Operators of server rooms need to restart a hung server without sending anyone to the rack. They need a switched power strip for a 19 inch rack that shares one 30 A feed among sixteen outlets and switches each outlet alone over the network.

Technicians work from one aisle, so everything that is plugged, read or reset must be on one face. There they must see which outlets are on and read the current drawn. An overload may cut off only some of the loads, and the strip must go on reporting afterwards. A sleeve brushing along the face must not cut power.

The strip runs day and night, with other equipment directly above and below it. One person mounts it on separate brackets, held by M4 screws, either flush or set back. The brackets will be drilled to suit.

| Item | Target or limit |
|---|---|
| Volume | 4,000 a year |
| Outlets | 16, IEC 60320 C13 |
| Feed | NEMA L6-30 socket, 200 to 240 V, two lines and earth |
| Current | 24 A continuous in all, 10 A at any outlet |
| Overload | cuts at most 8 outlets |
| Reach of the cord | at least 2.8 m |
| Data leads | RJ45 network, RJ12 service |
| Rack | passes 450 mm between posts, within two units (88.9 mm) |
| Depth over controls, cord apart | at most 145 mm |
| Mass with cord | at most 5.5 kg |
| Plug withdrawal | 10 to 50 N |
| Push on a plug | 100 N |
| Pull on the cord | 156 N |
| Air | 0 to 45 °C |
| Touch | a 12 mm finger reaches nothing live |
| Earth path | at most 0.1 ohm |

# The design

**What the feed and the plugs demand**

The feed has two live lines and no neutral, so overload protection must open both. Its 24 A continuous is 80 % of 30 A. Each outlet takes a 100 N push and up to a 50 N pull, and these forces must end in the case, not in solder. With equipment above and below, heat leaves mainly through the front and back.

**Sharing out the face**

An outlet with its flange measures 35 x 27 mm. One row of sixteen, turned on end at a 27.5 mm pitch, would take 440 mm and leave no room for the cord or controls. Two rows of eight at 35.5 mm take about 284 mm. The cord then enters at the left, and the 123 mm left over at the right holds the controls, with the overload breakers above them. The 8.5 mm between the flanges of the two rows leaves room for lamps.

The body is 444.5 x 114 x 88 mm.

**Two banks, sixteen relays**

One 30 A breaker would drop every load at once. Two 15 A breakers, one for each row, lose eight at most and carry 12 A each at 80 % of their rating. They have two poles. They are hydraulic-magnetic, because a thermal type would trip early in a warm case. The control supply is tapped ahead of them, so reporting survives a trip.

Solid-state switches would be silent, but at a drop of about 1 V they add 1 V x 24 A = 24 W to a closed box. Relays avoid that. The strip's own draw is about 15 W. Each relay switches one line only; the other runs straight to the outlet.

**Boards that slip under the rows**

An upright board soldered straight to the outlets would save leads. But the outlets snap into the face with about 0.2 mm of play, and every plug would work the joints. Instead, two identical relay boards lie flat, one under each row, 35.6 mm apart. That nearly matches the row pitch, so the lamps on each board lie level with light pipes in the face. Short insulated leads run from the boards to the switched contacts and take up the movement.

**Outlets that pass their forces to the steel**

Flange, groove and boss are one polyamide moulding, so a plug cannot pull the front off. Pushing loads the flange. Pulling loads two barbs behind the sheet, whose arms are then in compression. A cap snapped in from behind shuts in three contacts.

The contacts are 0.8 mm phosphor bronze. Their leaves close to 0.9 mm, and a 2 mm pin spreads each by about 0.54 mm. With a rigid root, 3EI x 0.54 / 12.2³ gives 20 N. The root is a channel held along one edge and yields, so I estimate 10.5 N. Six leaves then hold a plug with 6 x 10.5 x 0.17 = 11 N at low friction, and 17 N at 0.27.

**Four bars instead of thirty-two leads**

Earth and the unswitched line reach each row through tinned copper combs. The 6.3 x 0.8 mm spine has 5.0 mm² of section: 12 A / 5.0 = 2.4 A/mm². At the hole in the feed tab, 3.7 mm² remain, or 3.3 A/mm². Each earth or line tab passes through a closed eye and is soldered. The end eyes are staked first, so the bar cannot slide off.

**A folded box with 3 mm webs**

Face, floor and ends are one piece of galvanised steel, so bracket loads cross no screwed joint. A second piece, folded once, forms top and back.

The webs between outlets are only 3 mm wide, and they set the thickness. If two webs, clamped at their ends over 25 mm, took the whole push, each would see 50 x 25 / 12 = 104 N·mm. On 1.125 mm³ that is 93 MPa at 1.5 mm thickness, but 208 MPa at 1.0 mm, about where soft sheet yields. Sheet of 2.0 mm would add some 0.8 kg and use up the mass allowance.

At 4,000 a year the sheets suit a turret punch and press brake, with one bend radius and drawn collars for threads. Powder goes outside only, which leaves bare zinc for the earth studs. Outlet parts, light pipes, button and handle guards are moulded; contacts and bars are stamped. The overlay and insulating sheet are cut from film.

**Cord, controls and other bought parts**

The cord set has a locking L6-30P plug and 3.2 m of cable. Its strain relief snaps into a hole with two flats, to keep pull and twist off the cores. The earth core has the most slack and would part last.

A control board behind the face carries the display, button switch and both jacks. A current transformer measures each bank. Guards 13 mm high shelter the breaker handles, which stand out 12.4 mm in the on position; a brushing sleeve must still be tried. Breakers, terminals, jacks and fasteners are also bought, as are the relays and other board components, which the program does not draw.

**Building from the face backwards**

1. Clinch the studs and standoffs and lay the insulating sheet.
2. Load contacts into the outlet shells, cap them and snap the outlets into the face.
3. Fit, stake and solder the bars.
4. Mount the control board, overlay and light pipes.
5. Fit the supply board and lower relay board, push on its leads, then stack the upper board and connect it.
6. Fit the terminal block, then the breakers and guards.
7. Clamp the cord, fasten the earths, connect the cover's earth lead and close the cover.

**Check against the brief**

| Target | Verdict |
|---|---|
| 4,000 a year | met by the chosen processes |
| 16 C13 outlets | met in layout; gauges to be tried on mouldings |
| L6-30 feed | met by the bought cord set |
| 24 A in all, 10 A an outlet | to be tested for heating; each bank is rated 12 A |
| At most 8 outlets cut | met: 8 |
| Cord reach | met: 3.2 m less 0.35 m of cores inside is 2.85 m, over 2.8 m |
| Data leads | met: one RJ45 and one RJ12 jack |
| Network switching | not shown until the undrawn relays, controller and software are tried |
| 450 mm opening | met: 444.5 mm |
| M4 brackets, flush or set back | set back: met by threads in the ends, where 2.75 mm a side calls for sunk screw heads; flush: threads are in the face, but open until the buyer agrees to a notched left bracket |
| Two units | met: 88 of 88.9 mm, screw heads flush |
| Depth | met: 128.5 of 145 mm with a handle at mid-swing |
| 5.5 kg | to be tested; estimate about 5 kg |
| Withdrawal 10 to 50 N | to be tested; 11 N at low friction leaves little margin; if short, the leaves must close further |
| Push 100 N | to be tested; webs at 93 MPa |
| Cord pull 156 N | to be tested |
| 0 to 45 °C | to be tested |
| 12 mm finger | met: pin slots are 2.4 x 4.6 mm, and the groove is under 6 mm wide |
| Earth 0.1 ohm | to be tested; the cord takes 0.0175 x 3.2 / 5.26 = 0.011 ohm |

Heat is the least certain point. With only front and back cooling, 15 W / (0.078 m² x 8 W/m²K) is a rise of 24 K, before losses in the loaded copper. In 45 °C air the case thus reaches at least 69 °C. Those losses must be worked out and the parts' ratings checked; if they fail, the back needs vents.

Of four trade-offs I accept the last; the others stay open:
- An outlet that is off still has one live contact, because two-pole switching would double the relay contacts. The buyer must agree to a warning label, or the relays must become two-pole.
- On the face, the left bracket must be notched round the cord's bush. The brief offers drilling only, so the buyer must agree to the notch, or the bush must move clear of the bracket.
- The bars are soldered about 5 mm behind the polyamide caps, so soldering heat needs a trial.
- Nothing inside can be serviced in the rack.

design.py (build123d, millimetres) builds the pieces and their assembly, and ends with product, the parts list, where each made piece names the folder of its shop programs. Its other words: bodies: what moves as one, the first standing still; joins: how the copies of a body hold; joints: a tree, each at 0 in the pose drawn; holds_by: the pair that keeps a setting, or hand, or load; stops: copies that meet at the end of a range; cables: drawn only; order: each copy with the way it comes from, and how far; show: about six seconds of the product at work; set: formed after fitting; yearly: how many are made in a year; spec: the ratings, loads, sizes and flows of such a product; tools: tool points with their payload. Part 1 of 2:

FILE: design.py
"""Switched rack power strip, 2U: sixteen C13 outlets in two banks, 200 to 240 V, 24 A."""
from build123d import *


# Case: the face is y = 0, the floor z = 0
WIDTH, DEPTH, HEIGHT = 444.5, 114, 88
SHEET, BEND_R = 1.5, 1.2  # thick for the narrow webs between the outlets
BEND = SHEET + BEND_R
CHASSIS_D, CHASSIS_H = DEPTH - SHEET, HEIGHT - SHEET
LIP, SEAM, RELIEF = 12, 0.2, 1.5  # inward lips under the cover
CORNER_SLOT = 2  # beside the tabs that close the corners
COVER_FRONT, COVER_HEM = 1.8, 3  # where the cover ends at the face and over the floor
COLLAR_H = 1.3  # drawn, tapped collars
SINK_D, SINK_HOLE = 5.5, 3.8
GRIP = SHEET + 0.3  # under a barb, with room for the paint
SCREW_IN = 7
LIP_X = WIDTH / 2 - SCREW_IN
TOP_SCREWS = [(x, SCREW_IN) for x in (-172, 0, 144.5)] + [(s * LIP_X, y) for s in (-1, 1) for y in (40, 99)]
BACK_SCREWS = [(x, 7.5) for x in (-120, 0, 120)] + [(s * LIP_X, z) for s in (-1, 1) for z in (24, 74)]
FACE_TAPS = [(s * LIP_X, HEIGHT / 2 + z) for s in (-1, 1) for z in (-34.9, -12.7, 12.7, 34.9)]  # M4, for 19 inch rack brackets, a loose accessory that is notched round the cord's bush
END_TAPS = [(y, z) for y in (38, 89) for z in (16, 72)]  # M4, for the brackets set back
STANDOFF_D, STUD_D = 4.2, 4  # clinch holes

# Outlets: IEC 60320 C13, for C14 plugs with pins of 2 x 4
PITCH, FIRST_X, ROWS = 35.5, -166.5, (25, 60.5)
COLUMNS = [FIRST_X + i * PITCH for i in range(8)]
OUTLETS = [(x, z) for z in reversed(ROWS) for x in COLUMNS]
FLANGE_W, FLANGE_H, FLANGE_T = 35, 27, 2
SHELL_W, SHELL_H, SHELL_BEVEL, SHELL_R = 32.2, 24.6, 7.3, 6
CUTOUT_W, CUTOUT_H, CUTOUT_BEVEL, CUTOUT_R = 32.5, 25, 7.4, 6.1  # its corners key the outlet and brace the webs
GROOVE_W, GROOVE_H, GROOVE_BEVEL, GROOVE_R = 30.4, 22.4, 6.8, 5
BOSS_W, BOSS_H, BOSS_L, BOSS_BEVEL, BOSS_R = 22.7, 15.5, 18, 4.8, 3
SLOT_W, SLOT_H, PIN_X, PIN_Z = 2.4, 4.6, 7, 2
LEAD_IN, SLOT_LEAD_IN = 0.8, 0.3
WALL, BOSS_FACE, DRAFT = 1.6, 2, 0.5
BARB, BARB_W, ARM_Y, ARM_SLOT = 0.5, 12, 13, 1
POLES = [(-PIN_X, PIN_Z, 1), (PIN_X, PIN_Z, -1), (0, -PIN_Z, 1)]  # switched, unswitched, earth: x, z, the contact's web over or under the pin

# Behind the groove's floor: a tower holds the contacts, and a cap snaps into the skirt round it
FLOOR_BACK, CAP_Y, SEAT_H = BOSS_L - FLANGE_T + WALL, 25.5, 1.8
OUTLET_BACK, SKIRT, TOWER_W, TOWER_H = CAP_Y + WALL, 1.5, 23.2, 17
CHAMBER_W, CHAMBER_H, POCKET_Z, RIB = 6.2, 5.6, (-4.4, 5.1), 1
HOOK_W, HOOK_T, HOOK_Y, HOOK_BARB, CAP_PLAY = 8, 0.9, 20.2, 0.7, 0.2
HOOK_WINDOW = HOOK_Y + 0.1

# Contacts and bus bars
STRIP, STRIP_R, CHANNEL_W, LEAF_H, ROOT_R = 0.8, 1.6, 5.6, 4.8, 1
CONTACT_BACK, CHANNEL_Y, KNEE_Y = CAP_Y - SEAT_H, FLOOR_BACK + 0.4, 16.4  # where the web ends and begins, and the leaves turn in
LEAF_L, LEAF_ANGLE, FLARE_L, FLARE_ANGLE = 11, 8.4, 2, 25  # the leaves close to 0.9, and each presses a pin of 2 with 10.5 N
TAB_W, TAB_Y, TAB_BEVEL, TAB_HOLE, TAB_HOLE_IN = 4.8, (22, 36), 0.8, 1.3, 3.8  # IEC 61210 push-on tab 4.8 x 0.8, with its detent hole
TAB_X, TAB_DROP = (CHANNEL_W - STRIP) / 2, 0.8  # it runs on from one leaf
TABS = [(x - side * TAB_X, z - side * TAB_DROP) for x, z, side in POLES]
BUS_W, BUS_TAB, BUS_HOLE, BUS_HOLE_IN = 6.3, 20, 1.7, 4.5  # the left end is an IEC 61210 push-on tab 6.3 x 0.8
BUS_Y, SPINE = TAB_Y[1] - TAB_HOLE_IN, 6.85  # the spine passes the other tabs this far from its own
FINGER_W, FINGER_END, EYE_W, EYE_H, STAKE_R = 4.4, 4, STRIP + 0.3, TAB_W + 0.3, 0.5
BUSES = [(FIRST_X + x, row + z, side) for row in ROWS for (x, z), side in ((TABS[2], -1), (TABS[1], 1))]  # earth and line of each row: first eye, spine under or over it
BARREL = 9.5  # from a tab's end to the mouth of its terminal's barrel

# Lamps and controls
LAMP_DX, LAMP_DZ, PIPE_D, PIPE_HEAD = -6.5, -16, 3, 3.8
PIPE_L, PIPE_RIB, PIPE_CRUSH = 12.5, 0.8, 0.03
LAMPS = [(x + LAMP_DX, z + LAMP_DZ) for x, z in OUTLETS]
BANK_LAMPS = [(119.5, 37.2), (135.5, 37.2)]
DISPLAY, DISPLAY_W, DISPLAY_H = (127.5, 24), 23.6, 18.6
DISPLAY_LAP = 1  # the overlay sticks on its rim, and seals it in
BUTTON, BUTTON_D, BUTTON_TRAVEL = (148.5, 25), 11.6, 0.25
BUTTON_FLANGE = SHEET + 0.5  # clear of the sheet, so that the switch is never held down
RESET, RESET_D = (109.5, 9.5), 2
NETWORK, NETWORK_W, NETWORK_H = (167, 31.3), 13.7, 16
SERIAL, SERIAL_W, SERIAL_H = (166.5, 12.2), 16.5, 13.2
JACK_L, SWITCH_H, PLAY = 16.5, 9.5, 0.8
JACKS = [(NETWORK, NETWORK_W, NETWORK_H), (SERIAL, SERIAL_W, SERIAL_H)]
WINDOWS = [(place, w + PLAY, h + PLAY) for place, w, h in [(DISPLAY, DISPLAY_W, DISPLAY_H), *JACKS]]
OVERLAY_WINDOWS = [(DISPLAY, DISPLAY_W - 2 * DISPLAY_LAP, DISPLAY_H - 2 * DISPLAY_LAP, 1)] + [(place, w + PLAY / 2, h + PLAY / 2, 0) for place, w, h in JACKS]
OVERLAY_X, OVERLAY_Z, OVERLAY_T, OVERLAY_R = (104.5, 212), (2.4, 42.6), 0.25, 2
OVERLAY_RESET_D = 3  # wider than the hole behind it

# Breakers
BREAKER_X, BREAKER_Z, BREAKER_SCREW = 178.8, (55, 74.1), 26.2
BREAKER_SCREWS, M3_CLEAR = [(BREAKER_X + s * BREAKER_SCREW, z) for s in (-1, 1) for z in BREAKER_Z], 3.4
BREAKER_W, BREAKER_H, BREAKER_L = 63, 19, 62
HANDLE_X, HANDLE_Y, HANDLE_L, HANDLE_T, HANDLE_W, HANDLE_HUB, THROW = 4.7, 4.5, 16, 6, 7, 7.5, 30
NOSE_W, NOSE_H = 18, 10
NOSE_WINDOWS = [((BREAKER_X + HANDLE_X, z), NOSE_W + PLAY, NOSE_H + PLAY) for z in BREAKER_Z]
GUARD_X, GUARD_H, GUARD_T, GUARD_WALL, GUARD_RISE = (-15.3, 31), 18.8, 2, 1.5, 11
CHEEK_X = (3, 21)
BREAKER_TABS = [(x, BREAKER_L + SHEET + 8) for x in (-24, -8, 8, 24)]  # load 1, load 2, line 1, line 2

# Cord, and its NEMA L6-30P plug
CORD_D, BUSH, BUSH_D, BUSH_HOLE, BUSH_FLATS = 15, (-199.5, 41), 28.5, 25.4, 23
PLUG_D, PLUG_L, PLUG_GRIP, BLADE_R, BLADE_L = 50, 85, 60, 12.5, 20
PLUG = Plane(origin=(-360, -110, 66), x_dir=(0.92, -0.4, 0), z_dir=(0.4, 0.92, -0.23)).location
PLUG_TAIL = (PLUG * Pos(0, 0, PLUG_L)).position

# Inside
BOARD_T, STANDOFF_L, SPACER_L, LINER_T, WASHER_T = 1.6, 7, 34, 0.5, 0.6  # each relay board's lamps lie level with their light pipes
RELAY_Z, RELAY_FRONT = (STANDOFF_L, STANDOFF_L + BOARD_T + SPACER_L), PIPE_L + 0.5
RELAY_OUTLINE = [(-180, RELAY_FRONT), (98, RELAY_FRONT), (98, 30), (128, 30), (128, 76), (-180, 76)]
RELAY_HOLES = [(COLUMNS[i] + 19, y) for i in (0, 3, 7) for y in (39, 71)]
LEADS, FEED, COIL, COIL_D, RELAY_HEADER = [(x - PIN_X, 69) for x in COLUMNS], (101, 56), (118, 58), 24, (116, 36)
WIRE_HOLE, WIRE_GRIP = 3, 5  # for the board terminals that all mains wires end in
SUPPLY_OUTLINE = [(133, 30), (211, 30), (211, 110), (133, 110)]
SUPPLY_HOLES = [(x, y) for x in (138, 206) for y in (35, 104)]
SUPPLY_IN, SUPPLY_OUT = [(168.5, 105), (175.5, 105)], (150, 35.5)
CONTROL_Y = 14
CONTROL_OUTLINE = [(100.5, 3.5), (212, 3.5), (212, 42), (144.8, 42), (144.8, 57), (100.5, 57)]
CONTROL_HOLES = [(109, 35), (149, 9), (182, 35), (207, 9)]
CONTROL_HEADERS, CONTROL_IN = [(111.8, 44.6), (133.5, 44.6)], (127.5, 36.5)  # the ribbons plug in from above
LINER_X, LINER_Y = (-183, 216), (6, 109)
EARTH_STUDS, COVER_STUD = [(-204, 52), (-197, 86), (-203, 101)], (-190, 50)  # cord, bars, cover; and the cover's own
BLOCK, BLOCK_STUD, BLOCK_POLE, WAY, WAY_Z = (60, 103), 41, 17, 7.5, 9
WAYS = [(i - 1.5) * WAY for i in range(4)]  # one for each wire: cord, both breakers, supply
BLOCK_STUDS = [(BLOCK[0] + s * BLOCK_STUD, BLOCK[1]) for s in (-1, 1)]
TIE_STUDS, TIE_EYE, TIE_R, TIE_LOOP = [(x, BLOCK[1]) for x in (-150, -40)], 1.8, 5.5, (-16, 9.3)
FLOOR_STANDOFFS, STUDS = RELAY_HOLES + SUPPLY_HOLES, EARTH_STUDS + BLOCK_STUDS + TIE_STUDS

# Round holes: places and diameter
FACE_HOLES = [(LAMPS + BANK_LAMPS, PIPE_D), ([BUTTON], BUTTON_D + PLAY), ([RESET], RESET_D), (BREAKER_SCREWS, M3_CLEAR), (CONTROL_HOLES, STANDOFF_D)]
FLOOR_HOLES = [(FLOOR_STANDOFFS, STANDOFF_D), (STUDS, STUD_D)]
OVERLAY_HOLES = [(BANK_LAMPS, PIPE_D + 0.2), ([RESET], OVERLAY_RESET_D), ([BUTTON], BUTTON_D + PLAY)]
LINER_HOLES = [(FLOOR_STANDOFFS + BLOCK_STUDS + TIE_STUDS, STANDOFF_D + 1)]

UP = (Align.CENTER, Align.CENTER, Align.MIN)
DOWN = (Align.CENTER, Align.CENTER, Align.MAX)


def at_y(y):
    """A plane parallel to the face, with x and z as its axes; it looks toward the viewer."""
    return Plane.XZ.offset(-y)


def span(xs, ys, radius=0):
    """A rectangle given by its edges."""
    with BuildSketch(mode=Mode.PRIVATE) as area:
        with Locations((sum(xs) / 2, sum(ys) / 2)):
            Rectangle(abs(xs[1] - xs[0]), abs(ys[1] - ys[0]))
        if radius:
            fillet(area.vertices(), radius)
    return area.sketch


def folded(xs, ys):
    """The section of a sheet that is bent round all four sides of a rectangle."""
    return span(xs, ys, BEND) - span((xs[0] + SHEET, xs[1] - SHEET), (ys[0] + SHEET, ys[1] - SHEET), BEND_R)


def make_chassis():
    half = WIDTH / 2
    inner, clear = half - BEND, BEND + RELIEF
    with BuildPart() as chassis:
        with BuildSketch(Plane.YZ):  # top lip, face, floor and rear lip
            add(folded((0, CHASSIS_D), (0, CHASSIS_H)))
            add(span((LIP, DEPTH), (LIP, HEIGHT)), mode=Mode.SUBTRACT)
        extrude(amount=inner, both=True)
        with BuildSketch():  # the floor's lip stands between those of the ends
            add(span((half - LIP - SEAM, half), (CHASSIS_D - clear, DEPTH)))
            mirror(about=Plane.YZ)
        extrude(amount=LIP, mode=Mode.SUBTRACT)
        with BuildSketch(Plane.XY.offset(BEND)):  # ends and their rear lips
            add(folded((-half, half), (0, CHASSIS_D)))
            add(span((LIP - half, half - LIP), (LIP, DEPTH)), mode=Mode.SUBTRACT)
        extrude(amount=CHASSIS_H - 2 * BEND)
        with BuildSketch(at_y(CHASSIS_D - clear)):  # top lips of the ends
            add(folded((-half, half), (0, CHASSIS_H)))
            add(span((-half, half), (0, CHASSIS_H - BEND)) + span((LIP - half, half - LIP), (0, HEIGHT)), mode=Mode.SUBTRACT)
        extrude(amount=CHASSIS_D - clear - LIP - SEAM)
        with BuildSketch(at_y(CHASSIS_D - clear)):  # ends and floor run on to close their seam
            add(span((inner, half - SHEET - SEAM), (0, SHEET)) + span((half - SHEET, half), (0, BEND)))
            mirror(about=Plane.YZ)
        extrude(amount=CHASSIS_D - 2 * clear)
        with BuildSketch():  # tabs close the rear corners of the floor
            add(span((half - LIP - SEAM + CORNER_SLOT, half - SHEET - SEAM), (CHASSIS_D - clear, CHASSIS_D)))
            mirror(about=Plane.YZ)
        extrude(amount=SHEET)
        with BuildSketch(Plane.XY.offset(CHASSIS_H)):  # and the front corners under the cover
            add(span((half - SHEET, half), (clear, LIP + SEAM - CORNER_SLOT)))
            mirror(about=Plane.YZ)
        extrude(amount=-BEND)
        with BuildSketch(at_y(SHEET)):
            with Locations(OUTLETS):
                add(keyed(CUTOUT_W, CUTOUT_H, CUTOUT_BEVEL, CUTOUT_R))
            for place, w, h in WINDOWS + NOSE_WINDOWS:
                with Locations(place):
                    Rectangle(w, h)
            for places, d in FACE_HOLES:
                with Locations(places):
                    Circle(d / 2)
            with Locations(BUSH):
                add(flatted(BUSH_HOLE, BUSH_FLATS))
        extrude(amount=SHEET, mode=Mode.SUBTRACT)
        for places, d in FLOOR_HOLES:
            with Locations([(x, y, SHEET) for x, y in places]):
                Hole(d / 2, SHEET)
        for plane, places, d, way in ((at_y(SHEET), FACE_TAPS, 4, -1), (Plane.YZ.offset(SHEET - half), END_TAPS, 4, 1), (Plane.YZ.offset(half - SHEET), END_TAPS, 4, -1),
                                      (Plane.XY.offset(CHASSIS_H - SHEET), TOP_SCREWS, 3, -1), (at_y(CHASSIS_D - SHEET), BACK_SCREWS, 3, 1)):
            with BuildSketch(plane):
                with Locations(places):
                    Circle((d + SHEET) / 2)
            extrude(amount=way * COLLAR_H)
            with BuildSketch(plane):
                with Locations(places):
                    Circle(d / 2)
            extrude(amount=SHEET, both=True, mode=Mode.SUBTRACT)
    return chassis.part


def flatted(d, flats):
    """A circle with two flats, which keep the cord's bush from turning."""
    with BuildSketch(mode=Mode.PRIVATE) as area:
        Circle(d / 2)
        Rectangle(flats, d, mode=Mode.INTERSECT)
    return area.sketch


def make_cover():
    with BuildPart() as cover:
        with BuildSketch(Plane.YZ):
            add(folded((-DEPTH, DEPTH), (-HEIGHT, HEIGHT)))
            add(span((COVER_FRONT, DEPTH), (COVER_HEM, HEIGHT)), mode=Mode.INTERSECT)
        extrude(amount=WIDTH / 2, both=True)
        with Locations([Pos(x, y, HEIGHT) for x, y in TOP_SCREWS] + [Pos(x, DEPTH, z) * Rot(-90, 0, 0) for x, z in BACK_SCREWS]):
            CounterSinkHole(SINK_HOLE / 2, SINK_D / 2, SHEET, 90)
        with Locations(rear(*COVER_STUD, DEPTH)):
            Hole(STUD_D / 2, SHEET)
    return cover.part


def keyed(w, h, bevel, radius):
    """The outline of a C13 coupler: round shoulders, and bevels on the earth's side."""
    with BuildSketch(mode=Mode.PRIVATE) as area:
        Rectangle(w, h)
        chamfer(area.vertices().group_by(Axis.Y)[0], bevel)
        fillet(area.vertices().group_by(Axis.Y)[-1], radius)
    return area.sketch


def in_skirt(play=0):
    """The outline inside the outlet's skirt."""
    inset = SKIRT + play
    return keyed(SHELL_W - 2 * inset, SHELL_H - 2 * inset, SHELL_BEVEL - 0.6 * inset, SHELL_R - inset)


def make_outlet_shell():
    """Flange, shell, floor and boss are one moulding, so nothing over the contacts can come away with a plug."""
    with BuildPart() as shell:
        with BuildSketch(at_y(0)):
            RectangleRounded(FLANGE_W, FLANGE_H, 2)
        extrude(amount=FLANGE_T, taper=3)
        with BuildSketch(at_y(0)):
            add(keyed(SHELL_W, SHELL_H, SHELL_BEVEL, SHELL_R))
        extrude(amount=-OUTLET_BACK, taper=DRAFT)
        with BuildSketch(Plane.YZ):  # barbs that snap behind the face
            Polygon((GRIP, SHELL_H / 2 - 0.5), (9, SHELL_H / 2 - 0.5), (GRIP + 0.7, CUTOUT_H / 2 + BARB), (GRIP, CUTOUT_H / 2 + BARB), align=None)
            mirror(about=Plane.XZ)
        extrude(amount=BARB_W / 2, both=True)
        with BuildSketch():  # slots that free an arm under each barb, and windows for the cap's hooks
            add(span((-BARB_W / 2 - ARM_SLOT, BARB_W / 2 + ARM_SLOT), (0, ARM_Y)) - span((-BARB_W / 2, BARB_W / 2), (GRIP, ARM_Y)))
            add(span((-HOOK_W / 2 - CAP_PLAY, HOOK_W / 2 + CAP_PLAY), (FLOOR_BACK, HOOK_WINDOW)))
        extrude(amount=FLANGE_H, both=True, mode=Mode.SUBTRACT)
        with BuildSketch(at_y(-FLANGE_T)):  # room for the plug's shroud
            add(keyed(GROOVE_W, GROOVE_H, GROOVE_BEVEL, GROOVE_R))
        extrude(amount=-BOSS_L, taper=DRAFT, mode=Mode.SUBTRACT)
        chamfer(shell.faces().sort_by(Axis.Y)[0].inner_wires()[0].edges(), LEAD_IN)
        with BuildSketch(at_y(-FLANGE_T)):
            add(keyed(BOSS_W, BOSS_H, BOSS_BEVEL, BOSS_R))
        extrude(amount=-BOSS_L, taper=-DRAFT)
        chamfer(shell.faces(Select.LAST).sort_by(Axis.Y)[0].edges(), LEAD_IN)
        with BuildSketch(at_y(OUTLET_BACK)):  # skirt and tower
            add(in_skirt())
        extrude(amount=OUTLET_BACK - FLOOR_BACK, taper=DRAFT, mode=Mode.SUBTRACT)
        with BuildSketch(at_y(FLOOR_BACK)):
            add(keyed(TOWER_W, TOWER_H, BOSS_BEVEL, 1.5))
        extrude(amount=FLOOR_BACK - CAP_Y, taper=DRAFT)
        with BuildSketch(at_y(CAP_Y)) as chambers:  # one guides each pair of leaves; three more even out the walls
            edge, rib, top = CHAMBER_W / 2, CHAMBER_H / 2 + RIB - PIN_Z, BOSS_H / 2 - WALL
            Polygon((PIN_X - edge, -rib), (PIN_X - edge, -top), (PIN_X + edge + rib - top, -top), (PIN_X + edge, -rib), align=None)
            mirror(about=Plane.YZ)
            add(span((-edge, edge), (rib, top)))
            with Locations([(x, z) for x, z, _ in POLES]):
                Rectangle(CHAMBER_W, CHAMBER_H)
            fillet(chambers.vertices(), 0.5)
        extrude(amount=CAP_Y + FLANGE_T - BOSS_FACE, taper=DRAFT, mode=Mode.SUBTRACT)
        with BuildSketch(at_y(CAP_Y)):  # pockets for the channels: their floors take the plug's pull
            with Locations([Location((x, z), 90 - 90 * side) for x, z, side in POLES]):
                add(span((-edge, edge), POCKET_Z, 0.5))
        extrude(amount=CAP_Y - FLOOR_BACK, taper=DRAFT, mode=Mode.SUBTRACT)
        with BuildSketch(at_y(-FLANGE_T)):
            with Locations([(x, z) for x, z, _ in POLES]):
                Rectangle(SLOT_W, SLOT_H)
        extrude(amount=-BOSS_FACE, mode=Mode.SUBTRACT)
        chamfer(shell.edges(Select.LAST).group_by(Axis.Y)[0], SLOT_LEAD_IN)
    return shell.part


def make_outlet_cap():
    """Shuts the contacts in from behind, steadies their tabs and takes the plug's push."""
    with BuildPart() as cap:
        with BuildSketch(at_y(CAP_Y)):
            add(in_skirt(CAP_PLAY))
            with Locations(TABS):
                Rectangle(STRIP + CAP_PLAY, TAB_W + CAP_PLAY, mode=Mode.SUBTRACT)
        extrude(amount=-WALL)
        with BuildSketch(at_y(CAP_Y)):  # seats hold the channels down in their pockets, for creepage
            with Locations([Location((x, z), 90 - 90 * side) for x, z, side in POLES]):
                edge, top = CHANNEL_W / 2, LEAF_H / 2 + STRIP_R + STRIP
                add(span((-edge, edge), (-LEAF_H / 2, top)) - span((-edge, edge - 1.2), (-LEAF_H / 2, top - WALL)))
        extrude(amount=SEAT_H)
        with BuildSketch(Plane.YZ):
            z, tip = SHELL_H / 2 - SKIRT - CAP_PLAY, FLOOR_BACK + CAP_PLAY
            Polygon((CAP_Y, z), (HOOK_Y, z + 0.05), (HOOK_Y, z + HOOK_BARB), (HOOK_Y - 0.4, z + HOOK_BARB), (tip, z - 0.1), (tip, z - HOOK_T + 0.1), (CAP_Y, z - HOOK_T), align=None)
            mirror(about=Plane.XZ)
        extrude(amount=HOOK_W / 2, both=True)
    return cap.part


def leaf_line():
    """The middle of a contact's leaf: channel, knee, the point that touches the pin, and tip."""
    knee = Vector(TAB_X, KNEE_Y)
    touch = knee + Vector(0, -LEAF_L).rotate(Axis.Z, -LEAF_ANGLE)
    return Vector(TAB_X, CONTACT_BACK), knee, touch, touch + Vector(0, -FLARE_L).rotate(Axis.Z, FLARE_ANGLE)


def make_contact():
    with BuildPart() as contact:
        with BuildSketch(Plane.XY):
            with BuildLine():
                FilletPolyline(*leaf_line(), radius=STRIP_R + STRIP / 2)
            trace(line_width=STRIP)
            mirror(about=Plane.YZ)
        extrude(amount=LEAF_H / 2, both=True)
        with BuildSketch(at_y(CONTACT_BACK)):
            with Locations((0, LEAF_H / 2 + STRIP_R + STRIP - CHANNEL_W / 2)):
                RectangleRounded(CHANNEL_W, CHANNEL_W, STRIP_R + STRIP)
                RectangleRounded(CHANNEL_W - 2 * STRIP, CHANNEL_W - 2 * STRIP, STRIP_R, mode=Mode.SUBTRACT)
            split(bisect_by=Plane.XZ.offset(-LEAF_H / 2), keep=Keep.BOTTOM)
        extrude(amount=CONTACT_BACK - CHANNEL_Y + ROOT_R)
        with BuildSketch(Plane.YZ):  # the web runs out into the leaves in a radius
            add(span((0, CHANNEL_Y), (LEAF_H / 2, LEAF_H + CHANNEL_W), ROOT_R))
        extrude(amount=CHANNEL_W, both=True, mode=Mode.SUBTRACT)
        with BuildSketch(Plane.YZ.offset(-TAB_X)) as tab:
            add(span(TAB_Y, (-TAB_DROP - TAB_W / 2, TAB_W / 2 - TAB_DROP)))
            chamfer(tab.vertices().group_by(Axis.X)[-1], TAB_BEVEL)
            with Locations((BUS_Y, -TAB_DROP)):
                Circle(TAB_HOLE / 2, mode=Mode.SUBTRACT)
        extrude(amount=STRIP / 2, both=True)
    return contact.part

def make_bus_bar(staked=True):
    """A comb on edge, which gives with the outlets. Each tab is soldered in a closed eye; first the end eyes are staked into their tabs' holes, so that it can't slide off."""
    eyes = [(x - FIRST_X, 0) for x in COLUMNS]
    with BuildPart() as bar:
        with BuildSketch() as comb:
            add(span((-BUS_TAB, eyes[-1][0] + FINGER_W / 2), (SPINE - BUS_W / 2, SPINE + BUS_W / 2)))
            with Locations(eyes):
                add(span((-FINGER_W / 2, FINGER_W / 2), (-FINGER_END, SPINE)))
            fillet(comb.vertices(), 1)
            with Locations((BUS_HOLE_IN - BUS_TAB, SPINE)):
                Circle(BUS_HOLE / 2, mode=Mode.SUBTRACT)
            with Locations(eyes):
                Rectangle(EYE_W, EYE_H, mode=Mode.SUBTRACT)
        extrude(amount=STRIP / 2, both=True)
        if staked:
            with Locations(eyes[0], eyes[-1]):
                with GridLocations(EYE_W, 0, 2, 1):
                    Cylinder(STAKE_R, STRIP)
                with Locations([(s * (EYE_W / 2 + STAKE_R), 0, face * STRIP / 2) for s in (-1, 1) for face in (-1, 1)]):  # the pliers' dents
                    Cylinder(STAKE_R, STRIP / 2, mode=Mode.SUBTRACT)
    return bar.part


def make_light_pipe():
    with BuildPart() as pipe:
        r, grip = PIPE_D / 2, GRIP + OVERLAY_T
        with BuildSketch(Plane.XZ):  # four ribs crush to suit the painted hole
            Polygon((0, 0), (0, -6), (r - 0.3, -6), (r + PIPE_CRUSH, -grip - 1), (r + PIPE_CRUSH, 0), align=None)
        revolve(axis=Axis.Z)
        with GridLocations(PIPE_D + PIPE_RIB, PIPE_D + PIPE_RIB, 2, 2):
            Box(PIPE_D, PIPE_D, PIPE_L, align=DOWN, mode=Mode.SUBTRACT)
        with BuildSketch(Plane.XZ):
            Polygon((0, 0.5), (0, -PIPE_L), (r - 0.15, -PIPE_L), (r - 0.15, 0), (PIPE_HEAD / 2, 0), (PIPE_HEAD / 2 - 0.1, 0.5), align=None)
        revolve(axis=Axis.Z)
    return pipe.part


def make_button():
    """z = 0 is the face. It lies on the switch's stem, and its flange keeps it behind the sheet."""
    stem = CONTROL_Y - SWITCH_H
    with BuildPart() as button:
        with BuildSketch(Plane.XZ) as section:
            r, top, foot = BUTTON_D / 2, 0.6, -BUTTON_FLANGE - 1.2
            Polygon((0, top), (0, -1), (1.1, -1), (1.2, -stem), (1.85, -stem), (1.85, -stem - 3), (2.9, -stem - 3), (3, -1), (r - 1.4, -1), (r - 1.3, foot),
                    (r + 1.2, foot), (r + 1.2, -BUTTON_FLANGE), (r, -BUTTON_FLANGE), (r - 0.05, top), align=None)
            fillet(section.vertices().group_by(Axis.Y)[-1].sort_by(Axis.X)[-1], 0.4)
        revolve(axis=Axis.Z)
    return button.part


def make_guard():
    """Lies on the face round a breaker's handle, so that nothing knocks it off."""
    with BuildPart() as guard:
        with BuildSketch():
            add(span(GUARD_X, (-GUARD_H / 2, GUARD_H / 2), 0.5))
        extrude(amount=GUARD_T, taper=1)
        with BuildSketch(Plane.XY.offset(GUARD_T)):
            add(span(CHEEK_X, (0.3 - GUARD_H / 2, GUARD_H / 2 - 0.3)))
        extrude(amount=GUARD_RISE, taper=1)
        with BuildSketch(Plane.XY.offset(GUARD_T)):
            add(span((0, CHEEK_X[1] - GUARD_WALL), (0.3 + GUARD_WALL - GUARD_H / 2, GUARD_H / 2 - GUARD_WALL - 0.3), 0.6))
        extrude(amount=GUARD_RISE, taper=-1, mode=Mode.SUBTRACT)
        with BuildSketch(Plane.XZ):  # the cheeks slope down toward the handle
            Polygon((CHEEK_X[0], GUARD_T + 1), (CHEEK_X[0] + 9, GUARD_T + GUARD_RISE), (CHEEK_X[0], GUARD_T + GUARD_RISE), align=None)
        extrude(amount=GUARD_H, both=True, mode=Mode.SUBTRACT)
        with BuildSketch():
            with Locations((HANDLE_X, 0)):
                Rectangle(NOSE_W + PLAY / 2, NOSE_H + PLAY / 2)
            with Locations((BREAKER_SCREW, 0)):
                Circle(M3_CLEAR / 2)
        extrude(amount=GUARD_T, mode=Mode.SUBTRACT)
        with BuildSketch(Plane.XY.offset(GUARD_T)):  # a seam runs from the end to the handle
            add(span((GUARD_X[0], 0), (-0.2, 0.2)))
        extrude(amount=-0.2, mode=Mode.SUBTRACT)
    return guard.part


def make_overlay():
    with BuildPart() as overlay:
        with BuildSketch():
            add(span(OVERLAY_X, OVERLAY_Z, OVERLAY_R))
            for (x, z), w, h, radius in OVERLAY_WINDOWS:
                add(span((x - w / 2, x + w / 2), (z - h / 2, z + h / 2), radius), mode=Mode.SUBTRACT)
            for places, d in OVERLAY_HOLES:
                with Locations(places):
                    Circle(d / 2, mode=Mode.SUBTRACT)
        extrude(amount=OVERLAY_T)
    return overlay.part


def make_liner():
    with BuildPart() as liner:
        with BuildSketch():
            add(span(LINER_X, LINER_Y, OVERLAY_R))
            for places, d in LINER_HOLES:
                with Locations(places):
                    Circle(d / 2, mode=Mode.SUBTRACT)
        extrude(amount=LINER_T)
    return liner.part


def bare_board(outline, holes, wires=()):
    with BuildPart() as board:
        with BuildSketch() as shape:
            Polygon(*outline, align=None)
            fillet(shape.vertices(), 1)
            with Locations(holes):
                Circle(1.6, mode=Mode.SUBTRACT)
            if wires:
                with Locations(wires):
                    Circle(WIRE_HOLE / 2, mode=Mode.SUBTRACT)
        extrude(amount=BOARD_T, dir=(0, 0, 1))
    return board.part


def make_relay_board():
    return bare_board(RELAY_OUTLINE, RELAY_HOLES, [*LEADS, FEED])


def make_supply_board():
    return bare_board(SUPPLY_OUTLINE, SUPPLY_HOLES, SUPPLY_IN)


def make_control_board():
    """Its chips look to the rear, so its y is the case's -z."""
    return bare_board([(x, -z) for x, z in reversed(CONTROL_OUTLINE)], [(x, -z) for x, z in CONTROL_HOLES])


# Bought parts
def lever(angle, play=0):
    with BuildSketch(mode=Mode.PRIVATE) as area:
        Circle(HANDLE_HUB + play)
        SlotCenterPoint((0, -HANDLE_L / 2), (0, 0), HANDLE_T)
    return area.sketch.rotate(Axis.Z, angle)


def make_breaker():
    with BuildPart() as case:
        with BuildSketch(at_y(SHEET)):
            Rectangle(BREAKER_W, BREAKER_H)
        extrude(amount=-BREAKER_L)
        with BuildSketch(at_y(SHEET)):
            with Locations((HANDLE_X, 0)):
                Rectangle(NOSE_W, NOSE_H)
        extrude(amount=SHEET + GUARD_T)
        with BuildSketch():  # the slot's ends stop the handle
            with Locations((HANDLE_X, HANDLE_Y)):
                add([lever(angle, 0.2) for angle in (-THROW, 0, THROW)])
        extrude(amount=HANDLE_W / 2 + 0.2, both=True, mode=Mode.SUBTRACT)
        with Locations([Pos(s * BREAKER_SCREW, SHEET, 0) * Rot(90, 0, 0) for s in (-1, 1)]):
            Hole(1.5, 8)
    return case.part


def make_breaker_handle():
    with BuildPart() as handle:
        with BuildSketch():
            add(lever(THROW))
        extrude(amount=HANDLE_W / 2, both=True)
    return handle.part


def make_breaker_tab():
    with BuildPart() as tab:
        with BuildSketch():
            add(span((-BUS_W / 2, BUS_W / 2), (-8, 0)))
        extrude(amount=STRIP / 2, both=True)
    return tab.part


def modular_jack(w, h, mouth, lamps=False):
    """Upright on its board, latch toward +x. RJ45: mouth 11.9 x 6.8, RJ12: 9.9 x 6.8; latch slots 6.3 and 4.06."""
    with BuildPart() as jack:
        Box(w, h, JACK_L, align=UP)
        for xs, wide, top in (((-5, 1.8), mouth, 0), ((1.8, 3.4), 6.3, 0), ((3.4, 5.2), 4.06, 0), ((3.4, 5.2), 6.3, 2.4)):
            with BuildSketch(Plane.XY.offset(JACK_L - top)):
                add(span(xs, (-wide / 2, wide / 2)))
            extrude(amount=top - 11.6, mode=Mode.SUBTRACT)
        if lamps:
            with Locations([(4.6, s * 5.6, JACK_L) for s in (-1, 1)]):
                Box(2.4, 3, 0.3, align=DOWN, mode=Mode.SUBTRACT)
    return jack.part


def make_display():
    with BuildPart() as display:
        with Locations((0, 0, CONTROL_Y)):
            Box(DISPLAY_W, DISPLAY_H, 7, align=DOWN)
        with GridLocations(0, 12.7, 1, 2):
            Box(12.7, 2.5, CONTROL_Y - 6, align=UP)  # long pins in spacer strips, soldered
        with BuildSketch(Plane.XY.offset(CONTROL_Y)):
            with GridLocations(10.2, 0, 2, 1):
                with GridLocations(0, 4.8, 1, 3):
                    SlotOverall(4, 0.9)
                with GridLocations(5.2, 4.8, 2, 2):
                    SlotOverall(4, 0.9, rotation=90)
        extrude(amount=-0.2, mode=Mode.SUBTRACT)
    return display.part


def make_switch():
    with BuildPart() as switch:
        Box(6, 6, 3.5, align=UP)
        with Locations((0, 0, 3.5)):
            Hole(1.85, 0.8 + BUTTON_TRAVEL)
    return switch.part


def make_switch_stem():
    with BuildPart() as stem:
        with Locations((0, 0, SWITCH_H)):
            Cylinder(1.75, SWITCH_H - 2.7, align=DOWN)
    return stem.part


def make_coil():
    with BuildPart() as coil:
        with BuildSketch(Plane.YZ):
            add(span((-COIL_D / 2, COIL_D / 2), (0, COIL_D / 2)))
            with Locations((0, COIL_D / 2)):
                Circle(COIL_D / 2)
                Circle(4.5, mode=Mode.SUBTRACT)
        extrude(amount=5, both=True)
    return coil.part


def make_bush():
    with BuildPart() as bush:
        Cylinder(BUSH_D / 2, 9, align=UP)
        fillet(bush.edges().sort_by(Axis.Z)[-1], 2.5)
        with BuildSketch(Plane.XY.offset(2)):  # seams of the jaw that kinks the cord
            with Locations([(s * (CORD_D / 2 + 0.5), BUSH_D / 4) for s in (-1, 1)]):
                Rectangle(0.6, BUSH_D / 2)
        extrude(amount=9, mode=Mode.SUBTRACT)
        with BuildSketch():
            add(flatted(BUSH_HOLE - 0.2, BUSH_FLATS - 0.2))
        extrude(amount=-GRIP)
        with Locations((0, 0, -GRIP)):
            Cone(BUSH_FLATS / 2 - 1, BUSH_HOLE / 2 + BARB, 10, align=DOWN)
        with Locations([(s * (BUSH_FLATS / 2 + 1.9), 0, 0) for s in (-1, 1)]):
            Box(4, BUSH_D, 12, align=DOWN, mode=Mode.SUBTRACT)
        Hole(CORD_D / 2)
    return bush.part


def make_plug():
    with BuildPart() as plug:
        with BuildSketch(Plane.XZ) as section:
            r = PLUG_D / 2
            Polygon((0, 0), (r, 0), (r, 17), (r - 1.5, 18), (r - 2, 48), (13, 62), (13, 67), (17, 68), (16, PLUG_L), (0, PLUG_L), align=None)
            fillet(section.vertices().filter_by(lambda v: v.Y == 48), 12)
            fillet(section.vertices().filter_by(lambda v: v.X > 0 and v.Y in (0, PLUG_L)), 2)
        revolve(axis=Axis.Z)
        with Locations((0, 0, PLUG_L)):
            Hole(CORD_D / 2, PLUG_GRIP)
    return plug.part


def make_blade(length, flag):
    """A curved blade of the locking plug; the earth's has a flag turned inward."""
    with BuildPart() as blade:
        with BuildSketch(Plane.XZ):
            add(span((BLADE_R - 0.9, BLADE_R + 0.9), (-length, 0)))
        revolve(axis=Axis.Z, revolution_arc=38)
        with BuildSketch(Plane.XZ):  # the hook that locks after the twist
            add(span((BLADE_R - 0.9, BLADE_R + 0.9), (-length, 7 - length)))
        revolve(axis=Axis.Z, revolution_arc=52)
        if flag:
            with Locations((BLADE_R - flag / 2, 0.9, 0)):
                Box(flag, 1.8, length, align=DOWN)
    return blade.part


def make_push_on(tab):
    """Receptacle for a tab in z = 0 that ends at y = 0; its crimp barrel points to +y."""
    with BuildPart() as receptacle:
        with BuildSketch(at_y(-6.5)):
            RectangleRounded(tab + 1.2, 2, 0.8)
        extrude(amount=-9)
        with BuildSketch(at_y(2.5)):
            Circle(2)
        extrude(amount=2.5 - BARREL)
        with BuildSketch(at_y(-6.5)):
            Rectangle(tab, STRIP - 0.06)
        extrude(amount=-6.5, mode=Mode.SUBTRACT)
    return receptacle.part


def make_sleeve(tab):
    """Covers the whole receptacle, and grips the wire's insulation."""
    with BuildPart() as sleeve:
        with BuildSketch(at_y(-7.5)):
            RectangleRounded(tab + 2.6, 4.2, 1)
            RectangleRounded(tab + 1.2, 2, 0.8, mode=Mode.SUBTRACT)
        extrude(amount=-10)
        with BuildSketch(at_y(2.5)):
            Circle(2.8)
            Circle(2, mode=Mode.SUBTRACT)
        extrude(amount=-10)
    return sleeve.part


def make_board_terminal():
    """Crimped on the wire and its insulation; the pin latches in the board and is soldered."""
    with BuildPart() as terminal:
        Cylinder(2, WIRE_GRIP, align=UP)
        Cylinder(WIRE_HOLE / 2 - 0.05, BOARD_T + 1.2, align=DOWN)
    return terminal.part


def make_lug():
    with BuildPart() as lug:
        with BuildSketch():
            Circle(4.75)
            add(span((0, 9), (-2.4, 2.4)))
            Circle(2.15, mode=Mode.SUBTRACT)
        extrude(amount=1)
        with BuildSketch(Plane.YZ.offset(8)):
            with Locations((0, 2.8)):
                Circle(2.8)
        extrude(amount=8)
    return lug.part


def make_block():
    with BuildPart() as block:
        Box(2 * BLOCK_STUD + 10, 10, 3, align=UP)
        Box(4 * BLOCK_POLE + 2, 12, 20, align=UP)
        with Locations([(s * BLOCK_POLE, 0, WAY_Z) for s in (-1, 1)]):
            Box(4 * WAY, 7, 9, mode=Mode.SUBTRACT)
            with Locations([(x, 0) for x in WAYS]):  # an entry and a well for the screw of each way
                Cylinder(2.6, 12, align=UP, mode=Mode.SUBTRACT)
                Cylinder(2.6, 6, align=UP, rotation=(90, 0, 0), mode=Mode.SUBTRACT)
        with GridLocations(2 * BLOCK_STUD, 0, 2, 1):
            Hole(2.25)
    return block.part


def make_block_pole():
    with BuildPart() as pole:
        Box(4 * WAY, 7, 9)
    return pole.part


def make_tie():
    """Closed round the long wires, its eye on a stud."""
    with BuildPart() as tie:
        with BuildSketch():
            Circle(4.4)
            add(span((-3, 3), (-8, 0)))
            Circle(2.2, mode=Mode.SUBTRACT)
        extrude(amount=TIE_EYE)
        with BuildSketch():
            add(span((-4.4, 4.4), (-10.6, -6), 1))
        extrude(amount=6.4)
        with BuildSketch(Plane.YZ):
            with Locations(TIE_LOOP):
                Circle(TIE_R + 1.2)
                Circle(TIE_R, mode=Mode.SUBTRACT)
        extrude(amount=1.8, both=True)
    return tie.part


def make_screw(length, sunk=False):
    """M3 with a cross recess: a pan head on z = 0, or an undercut flat head, for thin sheet, under it."""
    with BuildPart() as screw:
        if sunk:
            Cone(SINK_HOLE / 2, SINK_D / 2, (SINK_D - SINK_HOLE) / 2, align=DOWN)
        else:
            Cylinder(2.8, 2.4, align=UP)
            fillet(screw.edges().sort_by(Axis.Z)[-1], 1.2)
        Cylinder(1.5, length, align=DOWN)
        with Locations((0, 0, 0 if sunk else 2.4)):
            Box(2.6, 0.7, 0.7, align=DOWN, mode=Mode.SUBTRACT)
            Box(0.7, 2.6, 0.7, align=DOWN, mode=Mode.SUBTRACT)
    return screw.part


def make_round(d, length, bore=0):
    """A clinch standoff or stud."""
    with BuildPart() as part:
        Cylinder(d / 2, length, align=UP)
        if bore:
            Hole(bore / 2)
    return part.part


def make_toothed_washer(d):
    with BuildPart() as washer:
        with BuildSketch():
            Circle(d)
            Circle(d / 2 + 0.1, mode=Mode.SUBTRACT)
            with PolarLocations(d, 8):
                Rectangle(1, 0.9, mode=Mode.SUBTRACT)
        extrude(amount=WASHER_T)
    return washer.part


def make_nut():
    with BuildPart() as nut:
        with BuildSketch():
            RegularPolygon(3.5, 6, major_radius=False)
            Circle(2, mode=Mode.SUBTRACT)
        extrude(amount=3.2)
    return nut.part


def make_spacer():
    with BuildPart() as spacer:
        with BuildSketch():
            RegularPolygon(2.75, 6, major_radius=False)
        extrude(amount=SPACER_L)
        Cylinder(1.5, 6, align=DOWN)
        with Locations((0, 0, SPACER_L)):
            Hole(1.5, 8)
    return spacer.part


def front(x, z, y=0):
    """On the face, with the piece's z toward the viewer."""
    return Pos(x, y, z) * Rot(90, 0, 0)


def rear(x, z, y=0):
    """On the face, with the piece's z toward the rear."""
    return Pos(x, y, z) * Rot(-90, 0, 0)


LINER_TOP, LUG_Z = SHEET + LINER_T, SHEET + WASHER_T
LEAD_TABS = [(x + TABS[0][0], z + TABS[0][1]) for x, z in OUTLETS]
BUS_ENDS = [(x - BUS_TAB, BUS_Y, z + side * SPINE) for x, z, side in BUSES]
EARTHS = [Pos(x, y, 0) * Rot(0, 0, angle) for (x, y), angle in zip(EARTH_STUDS, (-90, -90, 0))] + [front(*COVER_STUD, DEPTH)]
WIRE_PINS = [(x, y, z + BOARD_T) for z in RELAY_Z for x, y in (*LEADS, FEED)] + [(x, y, STANDOFF_L + BOARD_T) for x, y in SUPPLY_IN]

if __name__ == "__main__":
    shell, cap, contact, bus, pipe, guard = make_outlet_shell(), make_outlet_cap(), make_contact(), make_bus_bar(), make_light_pipe(), make_guard()
    relay_board, coil, breaker, handle, tab = make_relay_board(), make_coil(), make_breaker(), make_breaker_handle(), make_breaker_tab()
    small_push_on, small_sleeve, push_on, sleeve = make_push_on(TAB_W), make_sleeve(TAB_W), make_push_on(BUS_W), make_sleeve(BUS_W)
    wire_pin, lug, pole, tie, blade = make_board_terminal(), make_lug(), make_block_pole(), make_tie(), make_blade(BLADE_L, 0)
    sunk_screw, short_screw, long_screw, nut, spacer = make_screw(6, True), make_screw(6), make_screw(8), make_nut(), make_spacer()
    standoff, long_standoff, stud = make_round(STANDOFF_D, STANDOFF_L, 3), make_round(STANDOFF_D, CONTROL_Y, 3), make_round(STUD_D, 12)
    small_washer, washer = make_toothed_washer(3), make_toothed_washer(4)
    bars = [Pos(x, BUS_Y, z) * Rot(90 * side, 0, 0) for x, z, side in BUSES]
    lead_tabs = [Pos(x, TAB_Y[1], z) * Rot(0, 90, 0) for x, z in LEAD_TABS]
    wide_tabs = [Pos(end) * Rot(90, 0, 90) for end in BUS_ENDS] + [Pos(BREAKER_X + x, y, z) for z in BREAKER_Z for x, y in BREAKER_TABS]
    breaker_seats = [(x, z, -GUARD_T if x > BREAKER_X else 0) for x, z in BREAKER_SCREWS]
    nut_seats = [place * Pos(0, 0, LUG_Z + 1) for place in EARTHS] + [Pos(x, y, LINER_TOP + 3) for x, y in BLOCK_STUDS] + [Pos(x, y, LINER_TOP + TIE_EYE) for x, y in TIE_STUDS]
    assembly = Compound(children=[
        Pos() * make_chassis(),  # Chassis-1
        Pos() * make_cover(),  # Cover-1
        *[Pos(x, y, HEIGHT) * sunk_screw for x, y in TOP_SCREWS],  # Cover screw
        *[rear(x, z, DEPTH) * sunk_screw for x, z in BACK_SCREWS],  # Cover screw
        *[Pos(x, 0, z) * shell for x, z in OUTLETS],  # Outlet shell
        *[Pos(x, 0, z) * cap for x, z in OUTLETS],  # Outlet cap
        *[Pos(x + dx, 0, z + dz) * Rot(0, 90 - 90 * side, 0) * contact for x, z in OUTLETS for dx, dz, side in POLES],  # Contact
        *[place * bus for place in bars[::2]],  # Earth bar
        *[place * bus for place in bars[1::2]],  # Line bar
        *[place * small_push_on for place in lead_tabs],  # Lead terminal
        *[place * small_sleeve for place in lead_tabs],  # Lead sleeve
        *[place * push_on for place in wide_tabs],  # Push-on terminal
        *[place * sleeve for place in wide_tabs],  # Push-on sleeve
        *[front(x, z) * pipe for x, z in LAMPS],  # Light pipe
        *[front(x, z, -OVERLAY_T) * pipe for x, z in BANK_LAMPS],  # Light pipe
        front(0, 0) * make_overlay(),  # Overlay-1
        front(*BUTTON) * make_button(),  # Button-1
        rear(0, 0, CONTROL_Y) * make_control_board(),  # Control board-1
        front(*BUTTON, CONTROL_Y) * make_switch(),  # Select switch-1
        front(*BUTTON, CONTROL_Y) * make_switch_stem(),  # Switch stem-1
        front(*DISPLAY, CONTROL_Y) * make_display(),  # LED display-1
        front(*NETWORK, CONTROL_Y) * modular_jack(NETWORK_W, NETWORK_H, 11.9, lamps=True),  # Network jack-1
        front(*SERIAL, CONTROL_Y) * modular_jack(SERIAL_W, SERIAL_H, 9.9),  # Serial jack-1
        *[rear(x, z) * long_standoff for x, z in CONTROL_HOLES],  # Face standoff
        *[rear(x, z, CONTROL_Y + BOARD_T) * short_screw for x, z in CONTROL_HOLES],  # Board screw
        Pos(0, 0, SHEET) * make_liner(),  # Insulating sheet-1
        *[Pos(x, y, 0) * standoff for x, y in FLOOR_STANDOFFS],  # Floor standoff
        Pos(0, 0, STANDOFF_L) * make_supply_board(),  # Supply board-1
        *[Pos(x, y, STANDOFF_L + BOARD_T) * short_screw for x, y in SUPPLY_HOLES],  # Board screw

        *[Pos(0, 0, z) * relay_board for z in RELAY_Z],  # Relay board
        *[Pos(*COIL, z + BOARD_T) * coil for z in RELAY_Z],  # Current transformer
        *[Pos(place) * wire_pin for place in WIRE_PINS],  # Board terminal
        *[Pos(x, y, RELAY_Z[0] + BOARD_T) * spacer for x, y in RELAY_HOLES],  # Spacer
        *[Pos(x, y, RELAY_Z[1] + BOARD_T) * short_screw for x, y in RELAY_HOLES],  # Board screw
        *[Pos(BREAKER_X, 0, z) * breaker for z in BREAKER_Z],  # Breaker
        *[Pos(BREAKER_X + HANDLE_X, HANDLE_Y, z) * handle for z in BREAKER_Z],  # Breaker handle
        *[Pos(BREAKER_X + x, y, z) * tab for z in BREAKER_Z for x, y in BREAKER_TABS],  # Breaker terminal
        *[front(BREAKER_X, z) * guard for z in BREAKER_Z],  # Handle guard
        *[front(x, z, y) * small_washer for x, z, y in breaker_seats],  # Breaker washer
        *[front(x, z, y - WASHER_T) * long_screw for x, z, y in breaker_seats],  # Breaker screw
        *[place * stud for place in EARTHS],  # Earth stud
        *[place * Pos(0, 0, SHEET) * washer for place in EARTHS],  # Earth washer
        *[place * Pos(0, 0, LUG_Z) * lug for place in EARTHS],  # Earth lug
        *[Pos(x, y, 0) * stud for x, y in BLOCK_STUDS],  # Block stud
        Pos(*BLOCK, LINER_TOP) * make_block(),  # Terminal block-1
        *[Pos(BLOCK[0] + s * BLOCK_POLE, BLOCK[1], LINER_TOP + WAY_Z) * pole for s in (-1, 1)],  # Terminal pole
        *[Pos(x, y, 0) * stud for x, y in TIE_STUDS],  # Tie stud
        *[Pos(x, y, LINER_TOP) * tie for x, y in TIE_STUDS],  # Cable tie
        *[seat * washer for seat in nut_seats],  # Nut washer
        *[seat * Pos(0, 0, WASHER_T) * nut for seat in nut_seats],  # Nut
        front(*BUSH) * make_bush(),  # Strain relief-1
        PLUG * make_plug(),  # Plug-1
        *[PLUG * Rot(0, 0, angle) * blade for angle in (100, 220)],  # Plug blade
        PLUG * Rot(0, 0, -20) * make_blade(BLADE_L + 3, 5),  # Earth blade-1
    ])


def made(folder, material, finish):
    return {"folder": folder, "material": material, "finish": finish}


def bought(name, material, finish, grams, *threads):
    part = {"bought": name, "material": material, "finish": finish, "grams": grams}
    return part | {"threads": list(threads)} if threads else part


def m3(male, start, end):
    return {"male": male, "d": 3, "pitch": 0.5, "from": start, "to": end}


def copies(piece, last, first=1):
    return [f"{piece}-{n}" for n in range(first, last + 1)]


def wire(d, colour, *points):
    """Through points (x, y, z), or (x, y, z, heading) where the heading is set."""
    places = [Vector(p[:3]) for p in points]
    ways = [Vector(p[3]) if len(p) > 3 else places[min(i + 1, len(places) - 1)] - places[max(i - 1, 0)] for i, p in enumerate(points)]
    return {"d": d, "finish": colour + " plastic", "through": [["case", list(p), list(w.normalized())] for p, w in zip(places, ways)]}


RIGHT, LEFT, BACK, FORE, RISE, FALL = (1, 0, 0), (-1, 0, 0), (0, 1, 0), (0, -1, 0), (0, 0, 1), (0, 0, -1)


def cord():
    """3.2 m, in a tied hank of three turns."""
    x, z = BUSH
    hank = [(-212, -42, 35), (-240, -62, 42), (-270, -74, 65), (-298, -78, 83), (-316, -54, 74), (-296, -5, 57, BACK),  # from the bush to the tie
            (-288, 70, 70), (-268, 170, 62), (-238, 182, 72), (-246, 128, 90), (-268, 62, 80), (-279, -5, 54, FORE),
            (-266, -60, 37), (-254, -115, 35), (-290, -152, 37), (-346, -127, 38), (-338, -61, 20), (-294, -5, 42, BACK),
            (-283, 90, 50), (-255, 185, 42), (-212, 190, 58), (-222, 145, 80), (-250, 70, 68), (-263, -5, 45, FORE),
            (-249, -61, 26), (-241, -115, 23), (-272, -158, 21), (-322, -129, 24), (-316, -61, 17), (-293, -6, 22, BACK),  # middle turn
            (-276, 90, 32), (-250, 185, 25), (-212, 175, 23), (-239, 110, 30), (-266, -5, 28, FORE),
            (-253, -69, 9), (-239, -130, 8), (-275, -174, 8), (-324, -141, 8), (-306, -73, 8), (-278, -5, 17, BACK),  # lower turn
            (-263, 80, 21), (-240, 200, 8), (-279, 200, 13), (-297, 70, 33)]
    tie = [(-286, -5, 65, RIGHT), (-253, -5, 42, FALL), (-280, -5, 9, LEFT), (-320, -5, 40, RISE), (-290, -5, 65, RIGHT)]
    into = -Plane(PLUG).z_dir
    mains = wire(CORD_D, "#222224", (x, 14, z, FORE), (x, -10, z, FORE), *hank, *[(*(PLUG_TAIL + into * d), into) for d in (0, PLUG_GRIP)])
    return [mains, wire(3, "black", *tie)]


def wiring():
    x, z = BUSH
    way_y, way_z, supply_top = BLOCK[1] - 3.5, LINER_TOP + WAY_Z, STANDOFF_L + BOARD_T
    lugs = [tuple((place * Pos(16, 0, LUG_Z + 2.8)).position) for place in EARTHS]
    tied = lambda dy, dz, way: [(tx, ty + TIE_LOOP[0] + dy, LINER_TOP + TIE_LOOP[1] + dz, way) for tx, ty in TIE_STUDS]
    loop = [(-209, 26, 33), (-214, 56, 27, FALL), (-214, 44, 12, FORE), (-212, 24, 10, FORE), (-205, 18, 7, FALL)]  # the earth core has the most slack
    wires = [wire(4.5, "green", (x, 14, z - 4, BACK), *loop, (*lugs[0], BACK)),
             wire(3.6, "green", (*lugs[2], RIGHT), (-175, 101, 22, RISE), (-192, 98, 70, RISE), (-160, 96, 76, RIGHT), (-150, 104, 58, FALL), (*lugs[3], LEFT))]  # with a loop that lets the cover off
    for i, (s, colour) in enumerate(((-1, "black"), (1, "white"))):
        feed, *banks, supply = [(BLOCK[0] + s * BLOCK_POLE + dx, way_y, way_z) for dx in WAYS]
        wires.append(wire(4.5, colour, (x + 2.5 * s, 14, z + 1, BACK), (x + 2.5 * s, 50, z + 1, BACK), (-184, 85 - 3 * s, 20), *tied(-2.4 * s, -2, RIGHT),
                          (feed[0] - 14, 85 - 3 * s, way_z - 2 - 3 * i, RIGHT), (*feed, BACK)))
        wires.append(wire(3.6, colour, (*supply, FORE), *[(at, 81 + 7 * i, 18 - 4 * i, RIGHT) for at in (supply[0] + 8, 102)], (128, 98 + 5 * i, 22 + 8 * i), (SUPPLY_IN[i][0] - 12, 105, 30 + 5 * i, RIGHT), (*SUPPLY_IN[i], supply_top + WIRE_GRIP, FALL)))
        for row, (bank, breaker_z) in enumerate(zip(banks[::-1], BREAKER_Z)):
            tx, ty = BREAKER_TABS[2 + i]
            wires.append(wire(3.6, colour, (*bank, FORE), (bank[0], 87, 26, RISE), (112, 100 + 5 * i, breaker_z - 6, RIGHT),
                              (BREAKER_X + tx - 16, 100 + 5 * i, breaker_z, RIGHT), (BREAKER_X + tx, ty + BARREL, breaker_z, FORE)))
    for row, (board_z, breaker_z) in enumerate(zip(RELAY_Z, BREAKER_Z)):
        top = board_z + BOARD_T
        load_1, load_2 = [(BREAKER_X + tx, ty + BARREL, breaker_z) for tx, ty in BREAKER_TABS[:2]]
        earth, line = BUS_ENDS[2 * row:2 * row + 2]
        wires.append(wire(3.6, "black", (*load_1, BACK), (143, 90, breaker_z, LEFT), (134, 70, top + COIL_D / 2 + 8), (COIL[0] + 6, COIL[1], top + COIL_D / 2, LEFT),
                          (COIL[0] - 6, COIL[1], top + COIL_D / 2, LEFT), (*FEED, top + WIRE_GRIP, FALL)))
        wires.append(wire(3.6, "blue", (*load_2, BACK), (152, 95, breaker_z + 5, LEFT), (40, 81, 40 + 5 * row, LEFT), *tied(4 * row - 2, 2.6, LEFT)[::-1],
                          (-186, 78 + 4 * row, line[2] - 6), (-192 - 5 * row, 44, line[2], FORE), (line[0] - BARREL, BUS_Y, line[2], RIGHT)))
        wires.append(wire(3, "green", (lugs[1][0] + 1 - 2 * row, *lugs[1][1:], FORE), (-203 - 7 * row, 56 + 4 * row, earth[2] + 1), (-209 - 2 * row, 42, earth[2], FORE), (earth[0] - BARREL, BUS_Y, earth[2], RIGHT)))
        for (px, py), (tx, tz) in zip(LEADS, LEAD_TABS[8 - 8 * row:]):
            wires.append(wire(3, "brown", (px, py, top + WIRE_GRIP, RISE), (tx, py - 14, tz + 1, FORE), (tx, TAB_Y[1] + BARREL, tz, FORE)))
        hx, hz = CONTROL_HEADERS[row]
        wires.append(wire(3, "grey", (hx, CONTROL_Y + 6, hz + 3, RISE), (hx, 23, hz + 24, BACK), (RELAY_HEADER[0], 27, top + 26 - 2 * row, BACK if row else FALL),
                          (*RELAY_HEADER, top, FALL)))
    for s, colour in ((-1, "red"), (1, "black")):
        wires.append(wire(1.6, colour, (SUPPLY_OUT[0] + 2 * s, SUPPLY_OUT[1], supply_top, RISE), (SUPPLY_OUT[0] + 2 * s, SUPPLY_OUT[1], 26, RISE), (139, 38 - 2 * s, 36, LEFT),
                          *[(CONTROL_IN[0] + 2 * s, CONTROL_Y + y, CONTROL_IN[1], FORE) for y in (18, BOARD_T)]))
    return wires


def put(names, way, travel):
    return {"put": [names] if isinstance(names, str) else names, "from": way, "travel": travel}


def outlet_steps(n):
    return [{"group": f"outlet {n}", "steps": [{"put": [f"Outlet shell-{n}"]}, put(copies("Contact", 3 * n, 3 * n - 2), BACK, 26), put(f"Outlet cap-{n}", BACK, 20)]},
            put(f"@outlet {n}", FORE, 38)]


def push_ons(kind, last, first):
    return put(copies(f"{kind} terminal", last, first) + copies(f"{kind} sleeve", last, first), BACK, 10)


def earth_steps(last, first, way):
    return [put(copies(piece, last, first), way, 90) for piece in ("Earth washer", "Earth lug", "Nut washer", "Nut")]


def relay_steps(n, path):
    return [{"group": f"relays {n}", "steps": [{"put": [f"Relay board-{n}"]}, put([f"Current transformer-{n}", *copies("Board terminal", 9 * n, 9 * n - 8)], RISE, 10)]}, {"put": [f"@relays {n}"], "path": path}]


BREAKER = "hydraulic-magnetic circuit breaker, 2 poles, 15 A, 250 V, toggle handle"  # 12 A a bank, continuously
CORD_SET = "mains plug NEMA L6-30P, 30 A, 250 V, on 3.2 m of cord SJT 10/3"
SWITCH = "momentary push switch for circuit boards, 6 mm square, 9.5 mm high, 12 V, 50 mA, 3.2 N"
BLOCK_NAME = "distribution terminal block, 2 poles of 4 screw ways, 2.5-10 mm2, 600 V, 57 A"
SMALL_PUSH_ON, PUSH_ON = (f"fully insulated push-on terminal {size} mm2, with detent" for size in ("4.8 x 0.8, 1.5-2.5", "6.3 x 0.8, 2.5-4"))
CASE_PAINT, BLACK = "#414144 paint", "#38383a plastic"
PLUG_PARTS = ["Plug-1", *copies("Plug blade", 2), "Earth blade-1"]
FLOOR_STUDS = copies("Earth stud", 3) + copies("Block stud", 2) + copies("Tie stud", 2)
ON_CONTROL = ["Select switch-1", "LED display-1", "Network jack-1", "Serial jack-1"]
